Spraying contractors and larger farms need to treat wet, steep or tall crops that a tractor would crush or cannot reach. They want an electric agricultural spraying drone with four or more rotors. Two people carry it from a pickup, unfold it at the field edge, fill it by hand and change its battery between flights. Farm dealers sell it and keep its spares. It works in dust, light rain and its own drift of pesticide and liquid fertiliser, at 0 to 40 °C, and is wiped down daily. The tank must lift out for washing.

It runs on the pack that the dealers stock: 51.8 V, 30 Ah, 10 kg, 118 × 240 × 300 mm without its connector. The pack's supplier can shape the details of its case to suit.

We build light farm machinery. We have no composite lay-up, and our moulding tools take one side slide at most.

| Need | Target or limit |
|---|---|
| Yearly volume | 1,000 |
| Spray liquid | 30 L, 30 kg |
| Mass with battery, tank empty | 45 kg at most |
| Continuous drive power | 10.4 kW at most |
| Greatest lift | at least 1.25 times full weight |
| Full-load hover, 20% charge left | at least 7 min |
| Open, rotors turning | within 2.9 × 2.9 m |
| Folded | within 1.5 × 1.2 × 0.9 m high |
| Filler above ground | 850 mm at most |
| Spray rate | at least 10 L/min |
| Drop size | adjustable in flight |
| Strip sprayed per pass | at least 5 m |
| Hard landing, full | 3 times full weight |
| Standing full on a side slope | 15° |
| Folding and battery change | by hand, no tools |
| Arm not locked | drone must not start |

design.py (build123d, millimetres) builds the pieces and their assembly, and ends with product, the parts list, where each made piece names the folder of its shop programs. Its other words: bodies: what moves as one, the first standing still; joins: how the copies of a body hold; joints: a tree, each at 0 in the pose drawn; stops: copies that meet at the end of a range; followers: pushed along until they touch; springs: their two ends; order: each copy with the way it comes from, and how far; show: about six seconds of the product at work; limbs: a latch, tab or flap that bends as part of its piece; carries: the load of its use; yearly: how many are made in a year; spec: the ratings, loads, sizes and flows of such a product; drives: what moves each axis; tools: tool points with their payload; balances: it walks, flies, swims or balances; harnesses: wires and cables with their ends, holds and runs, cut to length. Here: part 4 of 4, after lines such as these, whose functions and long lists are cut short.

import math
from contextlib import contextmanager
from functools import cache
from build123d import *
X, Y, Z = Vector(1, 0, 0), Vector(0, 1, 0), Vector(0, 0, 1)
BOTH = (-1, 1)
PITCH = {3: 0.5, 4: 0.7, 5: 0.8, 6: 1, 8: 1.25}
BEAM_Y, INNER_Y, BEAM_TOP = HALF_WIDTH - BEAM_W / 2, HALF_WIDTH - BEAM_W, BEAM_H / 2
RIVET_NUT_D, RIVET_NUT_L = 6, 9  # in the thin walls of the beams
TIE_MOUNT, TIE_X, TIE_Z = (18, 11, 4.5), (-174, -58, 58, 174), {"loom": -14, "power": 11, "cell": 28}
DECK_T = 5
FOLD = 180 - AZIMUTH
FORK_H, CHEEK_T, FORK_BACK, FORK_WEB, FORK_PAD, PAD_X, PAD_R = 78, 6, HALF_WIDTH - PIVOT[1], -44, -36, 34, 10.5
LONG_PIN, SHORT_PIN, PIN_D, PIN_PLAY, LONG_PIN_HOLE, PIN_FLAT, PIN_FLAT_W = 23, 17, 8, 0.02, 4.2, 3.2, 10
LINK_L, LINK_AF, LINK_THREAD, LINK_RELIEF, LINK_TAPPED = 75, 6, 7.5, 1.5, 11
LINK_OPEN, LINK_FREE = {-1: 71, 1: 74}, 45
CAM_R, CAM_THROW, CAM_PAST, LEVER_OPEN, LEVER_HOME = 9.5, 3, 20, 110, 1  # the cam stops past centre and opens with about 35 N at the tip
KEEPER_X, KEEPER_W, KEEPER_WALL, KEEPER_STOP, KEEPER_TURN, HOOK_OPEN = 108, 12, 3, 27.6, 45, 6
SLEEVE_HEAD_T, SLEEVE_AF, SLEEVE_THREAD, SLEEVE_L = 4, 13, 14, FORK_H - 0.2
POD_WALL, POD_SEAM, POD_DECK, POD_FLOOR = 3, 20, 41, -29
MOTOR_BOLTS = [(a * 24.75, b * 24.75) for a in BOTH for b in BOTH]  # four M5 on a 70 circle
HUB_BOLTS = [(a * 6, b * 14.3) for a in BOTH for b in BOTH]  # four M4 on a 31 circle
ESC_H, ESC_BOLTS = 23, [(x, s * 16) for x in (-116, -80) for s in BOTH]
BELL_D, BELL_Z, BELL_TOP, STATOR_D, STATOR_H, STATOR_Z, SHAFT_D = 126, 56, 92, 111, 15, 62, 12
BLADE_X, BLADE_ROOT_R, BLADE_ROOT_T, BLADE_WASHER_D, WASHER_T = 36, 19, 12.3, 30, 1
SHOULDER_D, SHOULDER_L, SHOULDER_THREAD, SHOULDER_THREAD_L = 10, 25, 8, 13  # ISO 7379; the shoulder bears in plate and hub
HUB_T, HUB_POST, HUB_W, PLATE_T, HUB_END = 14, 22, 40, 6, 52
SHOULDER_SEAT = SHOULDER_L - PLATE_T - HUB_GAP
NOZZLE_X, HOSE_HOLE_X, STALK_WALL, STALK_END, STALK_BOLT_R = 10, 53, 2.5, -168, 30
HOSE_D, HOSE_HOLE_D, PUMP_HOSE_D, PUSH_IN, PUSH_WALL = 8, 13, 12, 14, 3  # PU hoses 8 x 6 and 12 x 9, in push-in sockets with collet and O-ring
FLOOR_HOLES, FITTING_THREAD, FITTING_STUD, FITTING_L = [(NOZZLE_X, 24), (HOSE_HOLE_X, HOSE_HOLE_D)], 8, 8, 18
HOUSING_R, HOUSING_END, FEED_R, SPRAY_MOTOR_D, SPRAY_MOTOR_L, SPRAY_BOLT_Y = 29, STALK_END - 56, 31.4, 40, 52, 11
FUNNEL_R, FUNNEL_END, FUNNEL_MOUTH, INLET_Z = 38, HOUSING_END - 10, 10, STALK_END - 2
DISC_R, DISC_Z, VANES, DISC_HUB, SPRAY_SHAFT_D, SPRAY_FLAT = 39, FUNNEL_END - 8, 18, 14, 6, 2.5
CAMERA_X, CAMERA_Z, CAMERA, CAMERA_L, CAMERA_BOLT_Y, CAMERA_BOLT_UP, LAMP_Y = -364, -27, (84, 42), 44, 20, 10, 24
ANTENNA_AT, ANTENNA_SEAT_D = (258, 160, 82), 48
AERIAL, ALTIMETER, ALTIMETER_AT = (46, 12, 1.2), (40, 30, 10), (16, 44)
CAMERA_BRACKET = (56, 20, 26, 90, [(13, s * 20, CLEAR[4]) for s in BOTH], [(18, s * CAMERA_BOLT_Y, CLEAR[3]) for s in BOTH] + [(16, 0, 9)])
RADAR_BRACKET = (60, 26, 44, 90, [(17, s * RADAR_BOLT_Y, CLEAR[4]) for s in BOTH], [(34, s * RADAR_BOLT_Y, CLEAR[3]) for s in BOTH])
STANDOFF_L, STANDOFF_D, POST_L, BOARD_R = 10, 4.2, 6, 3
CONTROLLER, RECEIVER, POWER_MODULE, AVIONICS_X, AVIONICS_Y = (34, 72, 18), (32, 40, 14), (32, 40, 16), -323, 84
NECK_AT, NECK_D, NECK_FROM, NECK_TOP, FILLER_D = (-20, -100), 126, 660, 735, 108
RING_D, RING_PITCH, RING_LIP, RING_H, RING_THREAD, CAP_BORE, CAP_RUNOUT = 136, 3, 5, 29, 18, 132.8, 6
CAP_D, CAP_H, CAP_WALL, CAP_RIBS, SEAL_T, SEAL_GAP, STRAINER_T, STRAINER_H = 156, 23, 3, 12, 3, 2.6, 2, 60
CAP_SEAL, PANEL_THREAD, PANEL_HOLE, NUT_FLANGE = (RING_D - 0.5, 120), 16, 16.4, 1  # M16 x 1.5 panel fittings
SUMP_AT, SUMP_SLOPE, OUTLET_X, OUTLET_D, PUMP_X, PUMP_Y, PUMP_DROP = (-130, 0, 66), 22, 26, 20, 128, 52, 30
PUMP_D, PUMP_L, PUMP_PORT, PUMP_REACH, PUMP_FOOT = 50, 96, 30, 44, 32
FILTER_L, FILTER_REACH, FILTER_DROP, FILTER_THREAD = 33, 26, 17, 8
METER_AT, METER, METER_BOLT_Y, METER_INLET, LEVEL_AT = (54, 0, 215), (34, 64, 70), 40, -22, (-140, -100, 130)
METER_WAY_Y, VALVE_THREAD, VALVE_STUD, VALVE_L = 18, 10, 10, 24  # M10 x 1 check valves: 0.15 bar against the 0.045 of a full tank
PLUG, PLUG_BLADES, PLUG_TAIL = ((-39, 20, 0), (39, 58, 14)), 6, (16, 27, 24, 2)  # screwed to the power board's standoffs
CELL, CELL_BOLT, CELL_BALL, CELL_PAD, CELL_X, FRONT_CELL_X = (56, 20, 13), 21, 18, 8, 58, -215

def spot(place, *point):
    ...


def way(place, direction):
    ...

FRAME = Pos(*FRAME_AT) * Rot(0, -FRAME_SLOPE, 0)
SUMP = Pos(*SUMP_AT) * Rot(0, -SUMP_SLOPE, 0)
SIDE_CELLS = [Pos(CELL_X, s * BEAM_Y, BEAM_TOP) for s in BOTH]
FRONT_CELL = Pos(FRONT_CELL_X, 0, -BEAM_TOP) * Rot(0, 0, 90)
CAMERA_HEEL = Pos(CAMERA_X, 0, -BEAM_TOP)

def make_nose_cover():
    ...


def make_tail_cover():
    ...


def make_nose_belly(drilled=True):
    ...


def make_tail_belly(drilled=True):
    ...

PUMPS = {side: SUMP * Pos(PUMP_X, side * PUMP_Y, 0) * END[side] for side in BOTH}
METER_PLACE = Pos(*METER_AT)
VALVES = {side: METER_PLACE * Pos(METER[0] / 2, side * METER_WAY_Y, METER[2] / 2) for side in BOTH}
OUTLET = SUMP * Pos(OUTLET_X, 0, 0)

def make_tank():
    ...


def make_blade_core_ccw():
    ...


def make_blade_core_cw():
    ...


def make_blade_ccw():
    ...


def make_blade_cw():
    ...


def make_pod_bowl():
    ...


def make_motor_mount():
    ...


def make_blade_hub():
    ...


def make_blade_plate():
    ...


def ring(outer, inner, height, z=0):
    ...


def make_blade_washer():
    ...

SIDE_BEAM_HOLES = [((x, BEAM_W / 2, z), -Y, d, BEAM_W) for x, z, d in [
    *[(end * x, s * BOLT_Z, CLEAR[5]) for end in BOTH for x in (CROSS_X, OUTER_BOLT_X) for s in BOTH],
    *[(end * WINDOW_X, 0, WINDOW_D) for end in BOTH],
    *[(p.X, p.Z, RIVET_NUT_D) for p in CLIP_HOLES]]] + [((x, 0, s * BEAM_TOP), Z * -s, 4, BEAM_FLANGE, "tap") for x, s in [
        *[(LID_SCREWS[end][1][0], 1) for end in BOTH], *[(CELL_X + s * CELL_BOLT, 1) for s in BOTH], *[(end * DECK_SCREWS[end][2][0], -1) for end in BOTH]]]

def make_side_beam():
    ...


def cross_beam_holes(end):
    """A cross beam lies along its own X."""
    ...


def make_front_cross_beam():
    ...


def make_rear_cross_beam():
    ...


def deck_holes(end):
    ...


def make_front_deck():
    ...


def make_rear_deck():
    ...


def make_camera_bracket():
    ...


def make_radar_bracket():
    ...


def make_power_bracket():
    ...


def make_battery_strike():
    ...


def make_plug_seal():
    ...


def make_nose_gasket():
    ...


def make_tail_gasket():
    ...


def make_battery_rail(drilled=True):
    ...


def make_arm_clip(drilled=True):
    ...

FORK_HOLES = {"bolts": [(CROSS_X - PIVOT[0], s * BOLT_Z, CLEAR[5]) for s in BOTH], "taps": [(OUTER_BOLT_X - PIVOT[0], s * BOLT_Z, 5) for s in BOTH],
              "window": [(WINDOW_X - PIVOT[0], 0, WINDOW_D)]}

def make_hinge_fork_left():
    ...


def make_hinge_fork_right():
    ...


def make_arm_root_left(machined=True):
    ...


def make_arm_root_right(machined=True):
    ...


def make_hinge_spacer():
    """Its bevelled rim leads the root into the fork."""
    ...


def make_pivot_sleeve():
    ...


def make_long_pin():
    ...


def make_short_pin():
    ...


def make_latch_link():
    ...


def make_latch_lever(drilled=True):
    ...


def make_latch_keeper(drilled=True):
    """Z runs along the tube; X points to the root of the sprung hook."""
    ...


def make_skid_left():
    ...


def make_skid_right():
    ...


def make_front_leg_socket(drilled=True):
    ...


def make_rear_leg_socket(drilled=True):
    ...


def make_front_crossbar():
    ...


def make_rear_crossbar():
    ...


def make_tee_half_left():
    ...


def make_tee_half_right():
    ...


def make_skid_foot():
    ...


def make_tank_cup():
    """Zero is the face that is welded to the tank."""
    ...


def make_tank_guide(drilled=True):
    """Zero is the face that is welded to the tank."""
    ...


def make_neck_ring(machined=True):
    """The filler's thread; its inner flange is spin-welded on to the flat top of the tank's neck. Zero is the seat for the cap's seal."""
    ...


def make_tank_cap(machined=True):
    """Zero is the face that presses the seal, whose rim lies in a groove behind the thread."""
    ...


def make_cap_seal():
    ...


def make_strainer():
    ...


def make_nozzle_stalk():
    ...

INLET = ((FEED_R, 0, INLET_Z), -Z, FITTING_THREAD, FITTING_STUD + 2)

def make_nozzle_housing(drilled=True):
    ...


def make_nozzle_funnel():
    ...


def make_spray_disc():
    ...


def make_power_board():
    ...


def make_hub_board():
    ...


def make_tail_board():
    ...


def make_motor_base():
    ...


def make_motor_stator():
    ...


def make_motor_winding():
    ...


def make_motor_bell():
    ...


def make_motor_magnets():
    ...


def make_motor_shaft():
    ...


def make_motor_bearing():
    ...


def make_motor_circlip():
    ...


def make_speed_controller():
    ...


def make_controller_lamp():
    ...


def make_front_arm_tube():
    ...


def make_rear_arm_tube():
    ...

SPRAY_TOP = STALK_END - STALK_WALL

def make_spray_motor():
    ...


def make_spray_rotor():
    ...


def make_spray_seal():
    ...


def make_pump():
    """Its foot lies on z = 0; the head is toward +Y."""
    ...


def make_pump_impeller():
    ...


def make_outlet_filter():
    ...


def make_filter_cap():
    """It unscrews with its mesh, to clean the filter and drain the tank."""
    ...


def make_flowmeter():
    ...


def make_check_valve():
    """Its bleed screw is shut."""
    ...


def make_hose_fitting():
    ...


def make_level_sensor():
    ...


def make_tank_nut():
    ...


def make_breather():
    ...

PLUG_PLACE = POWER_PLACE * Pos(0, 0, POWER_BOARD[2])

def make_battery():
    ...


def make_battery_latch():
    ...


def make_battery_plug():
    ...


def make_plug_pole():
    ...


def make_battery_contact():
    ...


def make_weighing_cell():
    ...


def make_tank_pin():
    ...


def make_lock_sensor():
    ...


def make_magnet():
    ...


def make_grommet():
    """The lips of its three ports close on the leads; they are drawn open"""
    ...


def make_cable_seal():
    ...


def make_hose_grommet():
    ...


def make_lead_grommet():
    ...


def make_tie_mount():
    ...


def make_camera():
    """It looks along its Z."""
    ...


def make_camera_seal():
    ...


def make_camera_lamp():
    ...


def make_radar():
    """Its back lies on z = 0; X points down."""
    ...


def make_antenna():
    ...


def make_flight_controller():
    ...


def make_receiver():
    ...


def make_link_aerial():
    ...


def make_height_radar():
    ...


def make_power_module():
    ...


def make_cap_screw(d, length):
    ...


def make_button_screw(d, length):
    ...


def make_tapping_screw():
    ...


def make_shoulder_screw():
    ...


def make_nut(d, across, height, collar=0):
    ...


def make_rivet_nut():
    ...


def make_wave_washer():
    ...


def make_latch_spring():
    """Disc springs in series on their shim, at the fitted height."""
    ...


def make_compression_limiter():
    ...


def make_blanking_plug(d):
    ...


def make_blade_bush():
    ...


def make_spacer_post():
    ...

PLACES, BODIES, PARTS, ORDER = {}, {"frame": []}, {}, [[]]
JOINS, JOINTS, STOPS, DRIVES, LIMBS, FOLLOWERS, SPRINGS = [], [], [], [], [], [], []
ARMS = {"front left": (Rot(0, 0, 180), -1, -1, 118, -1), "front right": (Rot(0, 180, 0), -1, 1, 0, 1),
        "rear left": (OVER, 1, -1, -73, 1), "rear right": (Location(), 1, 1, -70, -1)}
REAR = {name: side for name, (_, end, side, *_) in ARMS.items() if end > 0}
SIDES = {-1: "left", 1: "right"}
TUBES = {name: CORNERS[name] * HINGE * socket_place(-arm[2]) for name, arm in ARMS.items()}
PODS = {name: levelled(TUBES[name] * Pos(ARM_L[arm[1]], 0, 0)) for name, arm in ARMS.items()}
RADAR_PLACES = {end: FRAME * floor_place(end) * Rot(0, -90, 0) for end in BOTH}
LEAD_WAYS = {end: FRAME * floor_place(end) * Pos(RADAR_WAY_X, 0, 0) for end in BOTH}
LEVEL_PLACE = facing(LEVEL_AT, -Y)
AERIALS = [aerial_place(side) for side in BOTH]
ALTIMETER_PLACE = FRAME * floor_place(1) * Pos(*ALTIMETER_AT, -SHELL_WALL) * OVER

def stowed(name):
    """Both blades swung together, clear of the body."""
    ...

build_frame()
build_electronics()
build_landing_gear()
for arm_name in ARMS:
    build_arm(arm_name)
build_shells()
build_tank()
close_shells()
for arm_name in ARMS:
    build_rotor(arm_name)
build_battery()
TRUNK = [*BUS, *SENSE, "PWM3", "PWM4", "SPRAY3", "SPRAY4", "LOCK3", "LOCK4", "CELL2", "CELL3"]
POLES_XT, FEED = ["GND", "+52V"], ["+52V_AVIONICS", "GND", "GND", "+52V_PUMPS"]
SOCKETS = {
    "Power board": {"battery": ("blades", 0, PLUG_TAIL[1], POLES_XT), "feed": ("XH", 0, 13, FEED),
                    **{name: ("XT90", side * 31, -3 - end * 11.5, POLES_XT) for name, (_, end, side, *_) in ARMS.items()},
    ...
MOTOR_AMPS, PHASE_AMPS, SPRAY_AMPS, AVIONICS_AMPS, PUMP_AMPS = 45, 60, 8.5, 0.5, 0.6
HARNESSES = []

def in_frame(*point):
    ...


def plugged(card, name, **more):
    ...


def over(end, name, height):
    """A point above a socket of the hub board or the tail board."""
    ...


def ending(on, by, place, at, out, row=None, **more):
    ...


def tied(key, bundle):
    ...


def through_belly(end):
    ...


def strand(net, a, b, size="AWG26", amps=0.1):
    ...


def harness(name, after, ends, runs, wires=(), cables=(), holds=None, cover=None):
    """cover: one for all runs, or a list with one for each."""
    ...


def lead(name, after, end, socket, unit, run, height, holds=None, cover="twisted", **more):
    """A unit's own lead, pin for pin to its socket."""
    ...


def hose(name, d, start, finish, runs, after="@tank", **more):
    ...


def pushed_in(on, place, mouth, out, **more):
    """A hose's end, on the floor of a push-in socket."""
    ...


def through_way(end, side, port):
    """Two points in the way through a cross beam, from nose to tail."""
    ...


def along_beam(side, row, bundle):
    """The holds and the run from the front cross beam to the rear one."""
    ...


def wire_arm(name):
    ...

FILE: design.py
def wire_frame():
    holds, aft = along_beam(-1, "loom", 4)
    harness("feed", "Receiver-1", {"hub": plugged("Hub board", "feed"), "power": plugged("Power board", "feed")},
            [["hub", over(-1, "feed", 38), in_frame(-258, -110, -8), *aft, in_frame(262, -125, -24), in_frame(310, -85, -22), in_frame(330, -30, 0), "power"]],
            [strand(net, f"power.{k}", f"hub.{k}", "AWG22", AVIONICS_AMPS if k < 3 else 2 * PUMP_AMPS) for k, net in enumerate(FEED, 1)], holds=holds, cover="twisted")
    holds, aft = along_beam(1, "loom", 5)
    harness("trunk", "Receiver-1", {"hub": plugged("Hub board", "trunk"), "tail": plugged("Tail board", "trunk")},
            [["hub", over(-1, "trunk", 38), in_frame(-260, 110, -10), *aft, in_frame(266, 125, -26), in_frame(325, 80, -18), over(1, "trunk", 28), "tail"]],
            [strand(net, f"hub.{k}", f"tail.{k}", amps=0.4 if k < 3 else 0.05) for k, net in enumerate(TRUNK, 1)], holds=holds, cover="twisted")
    for name, by, y, size in (("Power module", "lead", -AVIONICS_Y, POWER_MODULE), ("Flight controller", "JST PHD 2x12", 0, CONTROLLER), ("Receiver", "JST GH 6", AVIONICS_Y, RECEIVER)):
        lead(name.lower(), "Receiver-1", -1, name.lower(), ending(f"{name}-1", by, FRAME, (AVIONICS_X, y, size[2] - BEAM_TOP), Z, Y), [in_frame(AVIONICS_X + 4, 0.95 * y, 8)], 32)
    lead("camera", "Receiver-1", -1, "camera", ending("Camera-1", "lead", FRAME * CAMERA_HEEL, (0, 0, CAMERA_BRACKET[5][-1][0]), X), [in_frame(-345, 12, -6)], 30, fitted_in_place=True)
    lead("cell 1", "Receiver-1", -1, "cell 1", ending("Weighing cell-1", "lead", FRAME * FRONT_CELL, (CELL[0] / 2, 0, CELL[2] / 2), X),
         [in_frame(-219, 120, -15), *through_way(-1, 1, "lead")[::-1], in_frame(-256, 90, 12)], 44)
    for k, side in enumerate(BOTH, 2):
        cell = ending(f"Weighing cell-{k}", "lead", FRAME * SIDE_CELLS[k - 2], (15, -side * CELL[1] / 2, 4), Y * -side)
        lead(f"cell {k}", "Receiver-1", 1, f"cell {k}", cell, ["tie", in_frame(204, side * 140, 12), *through_way(1, side, "lead"), in_frame(258, side * 122, 16), in_frame(312, side * 80, 32)], 36,
             {"tie": tied((side, "cell", TIE_X[-1]), 2)})
        antenna = ending(f"Antenna-{1 + (side < 0)}", "JST GH 4", FRAME, (ANTENNA_AT[0], side * ANTENNA_AT[1], ANTENNA_AT[2] - 10), -Z, X)
        lead(f"{SIDES[side]} antenna", "@tank", 1, f"{SIDES[side]} antenna", antenna, [in_frame(275, side * 150, 42), in_frame(340, side * 90, 25)], 30)
    for end, name in zip(BOTH, ("nose", "tail")):
        inside = [(-300, -60, -62), (-284, -88, -42), (-288, -80, -2)] if end < 0 else [(300, 0, -52), (345, -10, -52), (353, -15, -25)]
        run = [spot(LEAD_WAYS[end], 0, 0, 35), "grommet", *[in_frame(*point) for point in inside]]
        lead(f"{name} radar", f"{name.title()} gasket-1", end, "radar", ending(f"Radar-{1 + (end > 0)}", "lead", RADAR_PLACES[end], (50, 0, 0), -Z), run, 24,
             {"grommet": through_belly(end)}, "sleeve", fitted_in_place=True)
    lead("height radar", "Tail gasket-1", 1, "height radar", ending("Height radar-1", "lead", ALTIMETER_PLACE, (-ALTIMETER[0] / 2, 10, ALTIMETER[2] / 2), -X),
         [in_frame(338, 34, -62), in_frame(351, 34, -46), in_frame(353, 32, -25)], 24)
    lead("battery data", "Receiver-1", 1, "battery", ending("Battery plug-1", "lead", PLUG_PLACE, (0, 38, PLUG[1][2]), Z), [in_frame(338, -14, 14)], 26)
    for k, (side, aerial) in enumerate(zip(BOTH, AERIALS), 1):
        socket = ending("Receiver-1", "U.FL", FRAME, (AVIONICS_X - 10, AVIONICS_Y + side * 10, RECEIVER[2] - BEAM_TOP), Z, exit=way(FRAME, -X))
        run = [in_frame(-356, AVIONICS_Y + side * 14, -28), in_frame(-364, 82 + side * 18, -42)] + [in_frame(-352, 30, -58), in_frame(-372, -40, -58)] * (side < 0)
        harness(f"aerial {k}", "Nose gasket-1", {"radio": socket, "aerial": ending(f"Link aerial-{k}", "lead", aerial, (0, 0, AERIAL[2]), X + Z * 0.6)},
                [["radio", *run, "aerial"]], cables=[{"kind": "coax", "d": 1.13, "from": "radio", "to": "aerial"}])


def wire_tank():
    """The lead parts at a sealed plug inboard of the left beam, and the nozzle hoses at the check valves, so that the tank lifts out."""
    def taped(at, along):
        return {"by": "tape", "on": "Tank-1", "at": at, "along": along}

    plug, socket = [ending("Tank-1", "push-pull 14", Location(), (-166, -137, 420), X * s, mates=mate) for s, mate in ((1, "tank link.unit"), (-1, "tank.plug"))]
    lead("tank link", "@tank", -1, "tank", socket, [*through_way(-1, -1, "lead")[::-1], in_frame(-262, -90, 18)], 46, cover="sleeve", fitted_in_place=True)
    ends = {"plug": plug, "meter": ending("Flowmeter-1", "lead", METER_PLACE, (METER[0] / 2, 0, -METER[2] / 2), -Z), "level": ending("Level sensor-1", "lead", LEVEL_PLACE, (0, 0, 10), Z)}
    pins = [f"pump{k}.{pin}" for pin in (1, 2, 3) for k in (1, 2)] + [f"{unit}.{pin}" for unit in ("meter", "level") for pin in (1, 2, 3, 4)]
    wires = [strand(net, f"plug.{k}", pin, amps=PUMP_AMPS if k < 5 else 0.05) for k, (net, pin) in enumerate(zip(SOCKETS["Hub board"]["tank"][3], pins), 1)]
    for k, (name, side) in enumerate(REAR.items(), 1):
        pump, port, pod, bowl = f"Pump-{k}", side * (PUMP_Y + PUMP_PORT), PODS[name], f"@{name} bowl"
        ends[f"pump{k}"] = ending(pump, "lead", SUMP, (PUMP_X + PUMP_D / 2 - 3, side * 22, -PUMP_DROP), X)
        hose(f"{SIDES[side]} suction hose", PUMP_HOSE_D, pushed_in("Outlet filter-1", OUTLET, (0, side * FILTER_REACH, -FILTER_DROP), Y * side),
             pushed_in(pump, SUMP, (PUMP_X - PUMP_REACH, port, -PUMP_DROP), -X), [["in", spot(SUMP, 43, side * 66, -24), "out"]])
        hose(f"{SIDES[side]} pressure hose", PUMP_HOSE_D, pushed_in(pump, SUMP, (PUMP_X + PUMP_REACH, port, -PUMP_DROP), X),
             pushed_in("Flowmeter-1", METER_PLACE, (METER[0] + PUSH_IN, side * METER_WAY_Y, METER_INLET), X), [["in", (120, side * 88, 125), (162, side * 52, 160), "out"]])
        # Each nozzle hose is drawn through its arm with the leads, and through the bowl's grommet before the pod is shut.
        runs = [["in", (84, side * 50, 318), "bend"], ["bend", "rise"], ["rise", "guard"], ["guard", (160, side * 198, 440), "tie"],
                ["tie", in_frame(236, side * 208, 2), spot(TUBES[name], -40, 8, 0), spot(TUBES[name], 20, 10, 0), spot(TUBES[name], 110, 10, 0),
                 *[spot(pod, *point) for point in ((-300, 0, 10), (-50, 8, 6), (0, 12, 20), (44, 6, 12))], "grommet", "out"]]
        rise, lean = Vector(140, side * 180, 348), Vector(0.15, side * 0.3, 1).normalized()
        holds = {"bend": {"at": (124, side * 148, 320), "along": X * 0.4 + Y * side}, "rise": {"at": rise, "along": lean}, "guard": {"at": rise + lean * 6, "along": lean},
                 "tie": {**tied((side, "hose"), HOSE_D + 5), "after": "@tank"},
                 "grommet": {"by": PARTS[name, "grommet"], "at": spot(pod, HOSE_HOLE_X, 0, POD_FLOOR + 2), "along": way(pod, Z), "after": bowl}}
        hose(f"{SIDES[side]} nozzle hose", HOSE_D, pushed_in(f"Check valve-{k}", VALVES[side], (0, 0, VALVE_L), Z, after="@tank"),
             pushed_in(PARTS[name, "fitting"], pod, (NOZZLE_X + FEED_R, 0, INLET_Z + FITTING_L), Z, after=bowl), runs, f"@{name} drive",
             holds=holds, cover=[None, "conduit 10", None, "white conduit 10", None])
    holds = {"pumps": {"at": (58, -5, 122), "along": Z}, "meter fork": {"at": (64, -45, 135), "along": -Y},
             "low": taped((25, -102.5, 175), Z), "middle": taped((-18, -102.5, 290), Z - X * 0.5), "high": taped((-62, -102.5, 362), Z - X * 0.7)}
    holds.update({"front": taped((-185.6, -40, 205), Z), "top": {"at": (-105, -128, 404), "along": Z - X}})
    up = [["meter fork", (30, -104, 122), "low", "middle", "high", "top", "plug"],
          ["level", (-165, -120, 135), (-192, -70, 150), "front", (-200, -100, 290), (-165, -137, 360), (-110, -125, 375), "top"]]
    harness("tank", "@tank", ends, [["pump1", "pumps"], ["pump2", "pumps"], ["pumps", "meter fork"], ["meter", "meter fork"], *up], wires, holds=holds, cover="sleeve")


for arm_name in ARMS:
    wire_arm(arm_name)
wire_frame()
wire_tank()


def placed(name, piece):
    return [place * piece for place in PLACES[name]]


if __name__ == "__main__":
    assembly = Compound(children=[
        *placed("Front cross beam", make_front_cross_beam()),  # Front cross beam
        *placed("Side beam", make_side_beam()),  # Side beam
        *placed("Rear cross beam", make_rear_cross_beam()),  # Rear cross beam
        *placed("Hinge fork left", make_hinge_fork_left()),  # Hinge fork left
        *placed("Long pin", make_long_pin()),  # Long pin
        *placed("Latch link", make_latch_link()),  # Latch link
        *placed("Latch spring", make_latch_spring()),  # Latch spring
        *placed("Cap screw M4x20", make_cap_screw(4, 20)),  # Cap screw M4x20
        *placed("Cap screw M4x12", make_cap_screw(4, 12)),  # Cap screw M4x12
        *placed("Button screw M5x40", make_button_screw(5, 40)),  # Button screw M5x40
        *placed("Button screw M5x30", make_button_screw(5, 30)),  # Button screw M5x30
        *placed("Lock sensor", make_lock_sensor()),  # Lock sensor
        *placed("Grommet", make_grommet()),  # Grommet
        *placed("Hinge fork right", make_hinge_fork_right()),  # Hinge fork right
        *placed("Front deck", make_front_deck()),  # Front deck
        *placed("Button screw M4x10", make_button_screw(4, 10)),  # Button screw M4x10
        *placed("Rear deck", make_rear_deck()),  # Rear deck
        *placed("Rivet nut", make_rivet_nut()),  # Rivet nut
        *placed("Arm clip", make_arm_clip()),  # Arm clip
        *placed("Button screw M4x12", make_button_screw(4, 12)),  # Button screw M4x12
        *placed("Weighing cell", make_weighing_cell()),  # Weighing cell
        *placed("Tie mount", make_tie_mount()),  # Tie mount
        *placed("Battery rail", make_battery_rail()),  # Battery rail
        *placed("Battery strike", make_battery_strike()),  # Battery strike
        *placed("Power bracket", make_power_bracket()),  # Power bracket
        *placed("Standoff M3x10", ring(STANDOFF_D, 3, STANDOFF_L)),  # Standoff M3x10
        *placed("Button screw M4x8", make_button_screw(4, 8)),  # Button screw M4x8
        *placed("Power board", make_power_board()),  # Power board
        *placed("Battery plug", make_battery_plug()),  # Battery plug
        *placed("Plug pole", make_plug_pole()),  # Plug pole
        *placed("Plug seal", make_plug_seal()),  # Plug seal
        *placed("Button screw M3x6", make_button_screw(3, 6)),  # Button screw M3x6
        *placed("Spacer post", make_spacer_post()),  # Spacer post
        *placed("Hub board", make_hub_board()),  # Hub board
        *placed("Tail board", make_tail_board()),  # Tail board
        *placed("Camera", make_camera()),  # Camera
        *placed("Camera lamp", make_camera_lamp()),  # Camera lamp
        *placed("Camera seal", make_camera_seal()),  # Camera seal
        *placed("Camera bracket", make_camera_bracket()),  # Camera bracket
        *placed("Button screw M3x8", make_button_screw(3, 8)),  # Button screw M3x8
        *placed("Power module", make_power_module()),  # Power module
        *placed("Flight controller", make_flight_controller()),  # Flight controller
        *placed("Receiver", make_receiver()),  # Receiver
        *placed("Skid left", make_skid_left()),  # Skid left
        *placed("Skid foot", make_skid_foot()),  # Skid foot
        *placed("Front leg socket", make_front_leg_socket()),  # Front leg socket
        *placed("Rear leg socket", make_rear_leg_socket()),  # Rear leg socket
        *placed("Button screw M4x40", make_button_screw(4, 40)),  # Button screw M4x40
        *placed("Locknut M4", make_nut(4, 7, 3.2, 1.8)),  # Locknut M4
        *placed("Skid right", make_skid_right()),  # Skid right
        *placed("Tee half right", make_tee_half_right()),  # Tee half right
        *placed("Tee half left", make_tee_half_left()),  # Tee half left
        *placed("Front crossbar", make_front_crossbar()),  # Front crossbar
        *placed("Button screw M4x35", make_button_screw(4, 35)),  # Button screw M4x35
        *placed("Rear crossbar", make_rear_crossbar()),  # Rear crossbar
        *placed("Front arm tube", make_front_arm_tube()),  # Front arm tube
        *placed("Latch keeper", make_latch_keeper()),  # Latch keeper
        *placed("Arm root left", make_arm_root_left()),  # Arm root left
        *placed("Magnet", make_magnet()),  # Magnet
        *placed("Cap screw M4x60", make_cap_screw(4, 60)),  # Cap screw M4x60
        *placed("Hinge spacer", make_hinge_spacer()),  # Hinge spacer
        *placed("Motor mount", make_motor_mount()),  # Motor mount
        *placed("Insert M4", ring(5, 4, 8, -8)),  # Insert M4
        *placed("Compression limiter", make_compression_limiter()),  # Compression limiter
        *placed("Motor base", make_motor_base()),  # Motor base
        *placed("Motor stator", make_motor_stator()),  # Motor stator
        *placed("Motor winding", make_motor_winding()),  # Motor winding
        *placed("Motor bearing", make_motor_bearing()),  # Motor bearing
        *placed("Motor bell", make_motor_bell()),  # Motor bell
        *placed("Motor magnets", make_motor_magnets()),  # Motor magnets
        *placed("Motor shaft", make_motor_shaft()),  # Motor shaft
        *placed("Motor circlip", make_motor_circlip()),  # Motor circlip
        *placed("Cap screw M5x20", make_cap_screw(5, 20)),  # Cap screw M5x20
        *placed("Speed controller", make_speed_controller()),  # Speed controller
        *placed("Controller lamp", make_controller_lamp()),  # Controller lamp
        *placed("Pod bowl", make_pod_bowl()),  # Pod bowl
        *placed("Blanking plug 24", make_blanking_plug(24)),  # Blanking plug 24
        *placed("Blanking plug 13", make_blanking_plug(13)),  # Blanking plug 13
        *placed("Pivot sleeve", make_pivot_sleeve()),  # Pivot sleeve
        *placed("Button screw M6x12", make_button_screw(6, 12)),  # Button screw M6x12
        *placed("Cable seal", make_cable_seal()),  # Cable seal
        *placed("Latch lever", make_latch_lever()),  # Latch lever
        *placed("Short pin", make_short_pin()),  # Short pin
        *placed("Arm root right", make_arm_root_right()),  # Arm root right
        *placed("Rear arm tube", make_rear_arm_tube()),  # Rear arm tube
        *placed("Nozzle housing", make_nozzle_housing()),  # Nozzle housing
        *placed("Hose fitting", make_hose_fitting()),  # Hose fitting
        *placed("Spray motor", make_spray_motor()),  # Spray motor
        *placed("Spray rotor", make_spray_rotor()),  # Spray rotor
        *placed("Nozzle stalk", make_nozzle_stalk()),  # Nozzle stalk
        *placed("Button screw M3x10", make_button_screw(3, 10)),  # Button screw M3x10
        *placed("Spray seal", make_spray_seal()),  # Spray seal
        *placed("Nozzle funnel", make_nozzle_funnel()),  # Nozzle funnel
        *placed("Spray disc", make_spray_disc()),  # Spray disc
        *placed("Tapping screw 2.9x13", make_tapping_screw()),  # Tapping screw 2.9x13
        *placed("Hose grommet", make_hose_grommet()),  # Hose grommet
        *placed("Nose belly", make_nose_belly()),  # Nose belly
        *placed("Lead grommet", make_lead_grommet()),  # Lead grommet
        *placed("Link aerial", make_link_aerial()),  # Link aerial
        *placed("Radar bracket", make_radar_bracket()),  # Radar bracket
        *placed("Radar", make_radar()),  # Radar
        *placed("Nose gasket", make_nose_gasket()),  # Nose gasket
        *placed("Tail belly", make_tail_belly()),  # Tail belly
        *placed("Height radar", make_height_radar()),  # Height radar
        *placed("Tail gasket", make_tail_gasket()),  # Tail gasket
        *placed("Tank", make_tank()),  # Tank
        *placed("Tank cup", make_tank_cup()),  # Tank cup
        *placed("Tank guide", make_tank_guide()),  # Tank guide
        *placed("Tank nut", make_tank_nut()),  # Tank nut
        *placed("Outlet filter", make_outlet_filter()),  # Outlet filter
        *placed("Filter cap", make_filter_cap()),  # Filter cap
        *placed("Pump", make_pump()),  # Pump
        *placed("Pump impeller", make_pump_impeller()),  # Pump impeller
        *placed("Flowmeter", make_flowmeter()),  # Flowmeter
        *placed("Check valve", make_check_valve()),  # Check valve
        *placed("Level sensor", make_level_sensor()),  # Level sensor
        *placed("Neck ring", make_neck_ring()),  # Neck ring
        *placed("Strainer", make_strainer()),  # Strainer
        *placed("Cap seal", make_cap_seal()),  # Cap seal
        *placed("Tank cap", make_tank_cap()),  # Tank cap
        *placed("Breather", make_breather()),  # Breather
        *placed("Panel nut", make_nut(PANEL_THREAD, 21, 5)),  # Panel nut
        *placed("Tank pin", make_tank_pin()),  # Tank pin
        *placed("Nose cover", make_nose_cover()),  # Nose cover
        *placed("Tail cover", make_tail_cover()),  # Tail cover
        *placed("Antenna", make_antenna()),  # Antenna
        *placed("Blade hub", make_blade_hub()),  # Blade hub
        *placed("Blade washer", make_blade_washer()),  # Blade washer
        *placed("Blade CW", make_blade_cw()),  # Blade CW
        *placed("Blade core CW", make_blade_core_cw()),  # Blade core CW
        *placed("Blade bush", make_blade_bush()),  # Blade bush
        *placed("Wave washer", make_wave_washer()),  # Wave washer
        *placed("Blade plate", make_blade_plate()),  # Blade plate
        *placed("Cap screw M4x40", make_cap_screw(4, 40)),  # Cap screw M4x40
        *placed("Shoulder screw", make_shoulder_screw()),  # Shoulder screw
        *placed("Blade CCW", make_blade_ccw()),  # Blade CCW
        *placed("Blade core CCW", make_blade_core_ccw()),  # Blade core CCW
        *placed("Battery", make_battery()),  # Battery
        *placed("Battery latch", make_battery_latch()),  # Battery latch
        *placed("Battery contact", make_battery_contact()),  # Battery contact
    ])


def thread(d, start, end, male=False, pitch=None):
    return {"male": male, "d": d, "pitch": pitch or PITCH[d], "from": tuple(start), "to": tuple(end)}


def tapped(holes):
    return [thread(d, at, Vector(at) + along * depth) for at, along, d, depth, *tap in holes if tap]


def made(material, finish, *names):
    return {name: {"folder": name.lower().replace(" ", "_"), "material": material, "finish": finish} for name in names}


def bought(name, material, finish, grams):
    return {"bought": name, "material": material, "finish": finish, "grams": grams}


BLACK, GREY, ANODISED = "#17191b plastic", "#b9bfbf plastic", "black anodised"
MOTOR = "brushless outrunner motor 11115, 95 rpm/V, 52 V, 2600 W rated, 7350 W peak"
CONTROLLER_UNIT = "potted FOC speed controller 52 V 150 A with position lamp"
SPRAY_UNIT = "sealed brushless spray motor 40 x 52 with driver, 52 V, 400 W rated, 800 W peak"
PUMP_UNIT = "impeller pump with brushless motor and driver, 52 V 30 W, 8 L/min, 12 mm push-in sockets"
BATTERY_UNIT = "lithium battery pack 14S 51.8 V 30 Ah with switch, fuse, protection, thermistor, CAN gauge and sprung latch"
PLUG_UNIT = "blade battery connector 300 A for circuit boards, with guide horns and a three-pin data lead"
CAMERA_UNIT = "FPV camera with two lamps, 12 V 5 W"
PIECES = {
    **made("aluminium 6061-T6", ANODISED, "Side beam", "Front cross beam", "Rear cross beam", "Front crossbar", "Rear crossbar", "Skid left", "Skid right"),
    **made("aluminium 7075-T6", ANODISED, "Hinge fork left", "Hinge fork right", "Front deck", "Rear deck", "Blade hub", "Blade plate"),
    **made("aluminium A356", "#2b2e30 paint", "Arm root left", "Arm root right"),
    **made("aluminium 5052-H32", ANODISED, "Camera bracket", "Radar bracket", "Power bracket", "Battery strike"),
    **made("alloy steel 42CrMo4", "nickel", "Pivot sleeve"),
    **made("stainless steel 303", "stainless steel", "Long pin", "Short pin", "Latch link"),
    **made("acetal (POM)", BLACK, "Hinge spacer", "Blade washer"),
    **made("PA6-GF30", BLACK, "Latch lever", "Latch keeper", "Pod bowl", "Motor mount", "Battery rail", "Front leg socket", "Rear leg socket",
           "Tee half left", "Tee half right", "Nozzle stalk", "Arm clip"),
    **made("PA6-GF30", BLACK, "Blade CCW", "Blade CW", "Blade core CCW", "Blade core CW"),
    **made("PC-ABS", GREY, "Nose cover", "Nose belly", "Tail cover", "Tail belly"),
    **made("silicone", "dark grey rubber", "Nose gasket", "Tail gasket", "Cap seal"),
    **made("foam", "black rubber", "Plug seal"),
    **made("rubber EPDM", "black rubber", "Skid foot"),
    **made("rubber FKM", "black rubber", "Spray seal"),
    **made("HDPE", "#c3cbcb plastic", "Tank", "Neck ring", "Tank cup", "Tank guide"),
    **made("PP", BLACK, "Tank cap", "Strainer", "Nozzle housing"),
    **made("PP", "#d8dcdc plastic", "Nozzle funnel"),
    **made("acetal (POM)", "#d8dcdc plastic", "Spray disc"),
    **made("FR4", "green plastic", "Power board", "Hub board", "Tail board"),
    "Front arm tube": bought("carbon fibre tube 45 x 41 x 595, drilled", "carbon fibre", "#222426 plastic", 250),
    "Rear arm tube": bought("carbon fibre tube 45 x 41 x 620, drilled", "carbon fibre", "#222426 plastic", 260),
    "Motor base": bought(MOTOR, "aluminium", ANODISED, 190),
    "Motor stator": bought(MOTOR, "steel", "blackened steel", 370),
    "Motor winding": bought(MOTOR, "copper", "copper", 210),
    "Motor bearing": bought(MOTOR, "steel", "stainless steel", 21),
    "Motor bell": bought(MOTOR, "aluminium", ANODISED, 290),
    "Motor magnets": bought(MOTOR, "neodymium", "chrome", 95),
    "Motor shaft": bought(MOTOR, "steel", "stainless steel", 45),
    "Motor circlip": bought(MOTOR, "steel", "blackened steel", 1),
    "Speed controller": bought(CONTROLLER_UNIT, "aluminium", ANODISED, 240),
    "Controller lamp": bought(CONTROLLER_UNIT, "PC", "#cfe4ff plastic", 10),
    "Spray motor": bought(SPRAY_UNIT, "aluminium", "aluminium", 195),
    "Spray rotor": bought(SPRAY_UNIT, "stainless steel", "stainless steel", 60),
    "Pump": bought(PUMP_UNIT, "PP", BLACK, 320),
    "Pump impeller": bought(PUMP_UNIT, "PP", BLACK, 30),
    "Outlet filter": bought("spin-weld tank outlet with two 12 mm push-in hose ports", "HDPE", BLACK, 30),
    "Filter cap": bought("filter cap M20 x 1.5 with O-ring and 50 mesh screen", "PP", BLACK, 6),
    "Hose fitting": bought("push-in fitting M8 with O-ring to 8 mm hose", "PP", BLACK, 3),
    "Tank pin": bought("ball-lock pin 4 x 20", "stainless steel", "stainless steel", 6),
    "Compression limiter": bought("knurled flanged compression limiter M5, 8 x 11", "stainless steel", "stainless steel", 3),
    **{f"Blanking plug {d}": bought(f"blanking plug {d}", "LDPE", BLACK, 1) for _, d in FLOOR_HOLES},
    "Flowmeter": bought("two-channel ultrasonic flowmeter 5 V 0.2 W, 12 mm push-in sockets", "PP", BLACK, 150),
    "Check valve": bought("spring check valve 0.15 bar with manual air bleed, M10 x 1 with O-ring to an 8 mm push-in socket", "PP", BLACK, 4),
    "Level sensor": bought("liquid level sensor 5 V in a spin-weld holder", "HDPE", BLACK, 10),
    "Tank nut": bought("blind spin-weld boss with stainless insert M4", "HDPE", "#c3cbcb plastic", 2),
    "Breather": bought("breather valve M16 x 1.5 with sealing lip", "PP", BLACK, 1),
    "Battery": bought(BATTERY_UNIT, "PC", "#a9afae plastic", 9915),
    "Battery latch": bought(BATTERY_UNIT, "PA6-GF30", BLACK, 25),
    "Battery contact": bought(BATTERY_UNIT, "copper", "copper", 30),
    "Battery plug": bought(PLUG_UNIT, "PA6", "#d9982b plastic", 45),
    "Plug pole": bought(PLUG_UNIT, "copper", "copper", 40),
    "Weighing cell": bought("load cell 50 kg with ball stud and amplifier, 5 V", "aluminium", ANODISED, 60),
    "Lock sensor": bought("potted Hall sensor 6 x 8, 5 V", "PBT", BLACK, 2),
    "Latch spring": bought("four disc springs DIN 2093 12 x 4.2 x 0.6 in series, free height 4, on a shim DIN 988 4 x 8 x 1", "stainless steel", "stainless steel", 2),
    "Grommet": bought("slit grommet 32 x 20 with three lip ports", "silicone", "black rubber", 7),
    "Cable seal": bought("slit cable seal 32 x 12 x 20", "silicone", "black rubber", 17),
    "Hose grommet": bought("sleeve grommet 13 x 8 x 3", "silicone", "black rubber", 1),
    "Lead grommet": bought("slit sleeve grommet 7 x 4 x 2.5", "silicone", "black rubber", 1),
    "Tie mount": bought("self-adhesive cable tie mount 18 x 11", "PA6", BLACK, 1),
    "Camera": bought(CAMERA_UNIT, "PC", BLACK, 110),
    "Camera lamp": bought(CAMERA_UNIT, "PC", "white plastic", 2),
    "Radar": bought("24 GHz obstacle radar, CAN, 12 V 2.5 W", "PC", "#2c3338 plastic", 130),
    "Height radar": bought("79 GHz terrain-following radar, CAN, 12 V 1.5 W", "PC", BLACK, 25),
    "Link aerial": bought("self-adhesive dipole 2.4 GHz with U.FL lead", "PC", BLACK, 2),
    "Camera seal": bought("self-adhesive closed-cell foam tape 12 x 2", "foam", "black rubber", 1),
    "Antenna": bought("RTK receiver with helical antenna and sealed foot, CAN, 12 V 0.6 W", "ASA", "#a9afae plastic", 60),
    "Flight controller": bought("flight controller with IMU and compass, 12 V 3 W", "aluminium", ANODISED, 90),
    "Receiver": bought("radio and video link 12 V 3 W with two U.FL sockets", "aluminium", ANODISED, 45),
    "Power module": bought("DC-DC power module 60 V to 12 V 3 A", "aluminium", ANODISED, 45),
    "Shoulder screw": bought("shoulder screw ISO 7379 10 x 25 M8, class 12.9, zinc flake", "steel", "zinc steel", 29),
    "Wave washer": {"bought": "DIN137 M10", "finish": "stainless steel"},
    "Blade bush": bought("sintered bronze bush 10 x 14 x 12", "sintered bronze", "bronze", 6),
    "Rivet nut": bought("knurled blind rivet nut M4, flush head", "stainless steel", "stainless steel", 1),
    "Spacer post": bought("hexagon spacer M3 x 6, male and female", "brass", "brass", 1),
    "Panel nut": bought("panel nut M16 x 1.5", "PA6", BLACK, 1),
    "Magnet": {"bought": "MAGNET 4x2"},
    "Locknut M4": {"bought": "ISO10511 M4", "finish": "stainless steel"},
    "Insert M4": {"bought": "INSERT M4x8"},
    "Standoff M3x10": {"bought": "STANDOFF M3x10"},
    **{name: {"bought": f"{standard} {name.split()[-1]}", "finish": "stainless steel"} for name in PLACES
       for kind, standard in (("Cap screw", "ISO4762"), ("Button screw", "ISO7380"), ("Tapping screw", "TAPPING")) if name.startswith(kind)}}

THREADS = {
    "Side beam": tapped(SIDE_BEAM_HOLES), "Front cross beam": tapped(cross_beam_holes(-1)), "Rear cross beam": tapped(cross_beam_holes(1)),
    "Front deck": tapped(deck_holes(-1)), "Rear deck": tapped(deck_holes(1)),
    **dict.fromkeys(("Hinge fork left", "Hinge fork right"),
                    [thread(d, (x, FORK_BACK, z), (x, FORK_PAD, z)) for x, z, d in FORK_HOLES["taps"]]),
    "Blade hub": [thread(SHOULDER_THREAD, (s * BLADE_X, 0, HUB_T - SHOULDER_SEAT), (s * BLADE_X, 0, 0)) for s in BOTH],
    "Pivot sleeve": [thread(6, Z * -SLEEVE_L, Z * (SLEEVE_THREAD - SLEEVE_L))],
    "Latch link": [thread(4, (0, 0, 0), Z * LINK_TAPPED), thread(4, Z * (LINK_L + LINK_RELIEF), Z * (LINK_L + LINK_THREAD), True)],
    "Short pin": [thread(4, X * -PIN_D / 2, X * PIN_D / 2)],
    "Neck ring": [thread(RING_D, Z * -RING_LIP, Z * -RING_THREAD, True, RING_PITCH)],
    "Tank cap": [thread(RING_D, Z * (4 - CAP_H), Z * -CAP_RUNOUT, pitch=RING_PITCH)],
    "Motor base": [thread(5, (x, y, POD_DECK), (x, y, POD_DECK + 9)) for x, y in MOTOR_BOLTS],
    "Motor bell": [thread(4, (x, y, BELL_TOP), (x, y, BELL_TOP - 8)) for x, y in HUB_BOLTS],
    "Speed controller": [thread(3, (x, y, POD_DECK), (x, y, POD_DECK + 7)) for x, y in ESC_BOLTS],
    "Spray motor": [thread(3, (0, s * SPRAY_BOLT_Y, SPRAY_TOP), (0, s * SPRAY_BOLT_Y, SPRAY_TOP - 7)) for s in BOTH],
    "Spray rotor": [thread(3, Z * (DISC_Z + 3), Z * (DISC_Z + 11))],
    "Rivet nut": [thread(4, Z * -3, Z * -RIVET_NUT_L)],
    "Tank nut": [thread(4, Z * NUT_FLANGE, Z * -8)],
    "Flowmeter": [thread(VALVE_THREAD, top, top - Z * (VALVE_STUD + 2), pitch=1) for top in ((METER_PLACE.inverse() * valve).position for valve in VALVES.values())],
    "Nozzle housing": tapped([(*INLET, "tap")]),
    "Hose fitting": [thread(FITTING_THREAD, (0, 0, 0), Z * -FITTING_STUD, True)],
    "Outlet filter": [thread(OUTLET_D, Z * -FILTER_L, Z * (FILTER_THREAD + 1 - FILTER_L), pitch=1.5)],
    "Filter cap": [thread(OUTLET_D, (0, 0, 0), Z * -FILTER_THREAD, True, 1.5)],
    "Check valve": [thread(VALVE_THREAD, (0, 0, 0), Z * -VALVE_STUD, True, 1)],
    "Camera": [thread(3, (s * CAMERA_BOLT_Y, CAMERA_BOLT_UP, 0), (s * CAMERA_BOLT_Y, CAMERA_BOLT_UP, 8)) for s in BOTH],
    "Radar": [thread(3, (x, y, 0), (x, y, 8)) for x, y, _ in RADAR_BRACKET[5]],
    **dict.fromkeys(("Antenna", "Breather"), [thread(PANEL_THREAD, (0, 0, 0), Z * -10, True, 1.5)]),
    "Panel nut": [thread(PANEL_THREAD, (0, 0, 0), Z * 5, pitch=1.5)],
    "Shoulder screw": [thread(SHOULDER_THREAD, Z * -SHOULDER_L, Z * -(SHOULDER_L + SHOULDER_THREAD_L), True)],
    "Spacer post": [thread(3, Z * POST_L, Z * 0.5), thread(3, (0, 0, 0), Z * (0.5 - DECK_T), True)]}
for piece_name, piece_threads in THREADS.items():
    PIECES[piece_name]["threads"] = piece_threads

SPRAYING = {**{f"{name} rotor": 1440 * arm[4] for name, arm in ARMS.items()}, **{f"{name} disc": 3600 for name in REAR}, **{f"{side} pump": 1800 for side in SIDES.values()}}
STOWED = {joint: angle + SPRAYING.get(joint, 0) for name in ARMS for joint, angle in stowed(name).items()}
# The liquid's way: tank to outlet, then by hoses through each pump, the flowmeter, a check valve and a nozzle; about 6 L/min a side.
FLOWS = [{"of": "water", "in": start, "out": finish, "bore": bore} for name, side in REAR.items() for start, finish, bore in (
    ((*NECK_AT, NECK_FROM), spot(OUTLET, 0, side * (FILTER_REACH - 2), -FILTER_DROP), 7),
    (*[spot(PUMPS[side], s * side * (PUMP_REACH - 2), PUMP_PORT, -PUMP_DROP) for s in BOTH], 2),
    (spot(METER_PLACE, METER[0] + 12, side * METER_WAY_Y, METER_INLET), spot(VALVES[side], 0, 0, VALVE_L - 2), 4),
    (spot(PODS[name], NOZZLE_X + FEED_R, 0, INLET_Z - 2), spot(PODS[name], NOZZLE_X + FUNNEL_MOUTH - 2, 0, FUNNEL_END + 1), 3))]

product = {
    "name": "Folding agricultural spraying quadcopter, 30 L",
    "yearly": 1000,
    "pieces": PIECES,
    "bodies": BODIES,
    "joins": JOINS,
    "joints": sorted(JOINTS, key=lambda joint: joint["name"].endswith("disc")),
    "stops": STOPS,
    "limbs": LIMBS,
    "followers": FOLLOWERS,
    "springs": SPRINGS,
    "drives": DRIVES,
    "harnesses": HARNESSES,
    "order": [{"put": ORDER[0][0]["put"]}, *ORDER[0][1:]],
    "balances": True,
    "tools": [{"on": "Tank-1", "at": [-70, 0, 420], "payload_kg": 30}],
    # The liquid's weight; in flight the rotors carry it, on the ground the skids.
    "carries": [{"on": ["Tank-1"], "newtons": 300}],
    "show": [{"move": SPRAYING, "seconds": 4, "steady": True},
             {"move": {f"{name} hook": HOOK_OPEN for name in ARMS}, "seconds": 0.2},
             {"move": {**STOWED, **{f"{name} lever": -LEVER_OPEN for name in ARMS}}, "seconds": 0.8},
             {"move": {f"{name} {joint}": to for name in ARMS for joint, to in (("link", -LINK_FREE), ("hook", 0))}, "seconds": 0.3},
             {"move": {f"{name} fold": FOLD for name in ARMS if name not in REAR}, "seconds": 1},
             {"move": {f"{name} fold": FOLD for name in REAR}, "seconds": 1}],
    "spec": {"grams": 40000, "size": [None, None, 750], "volts": 51.8, "watts": 10400, "flows": FLOWS},
}
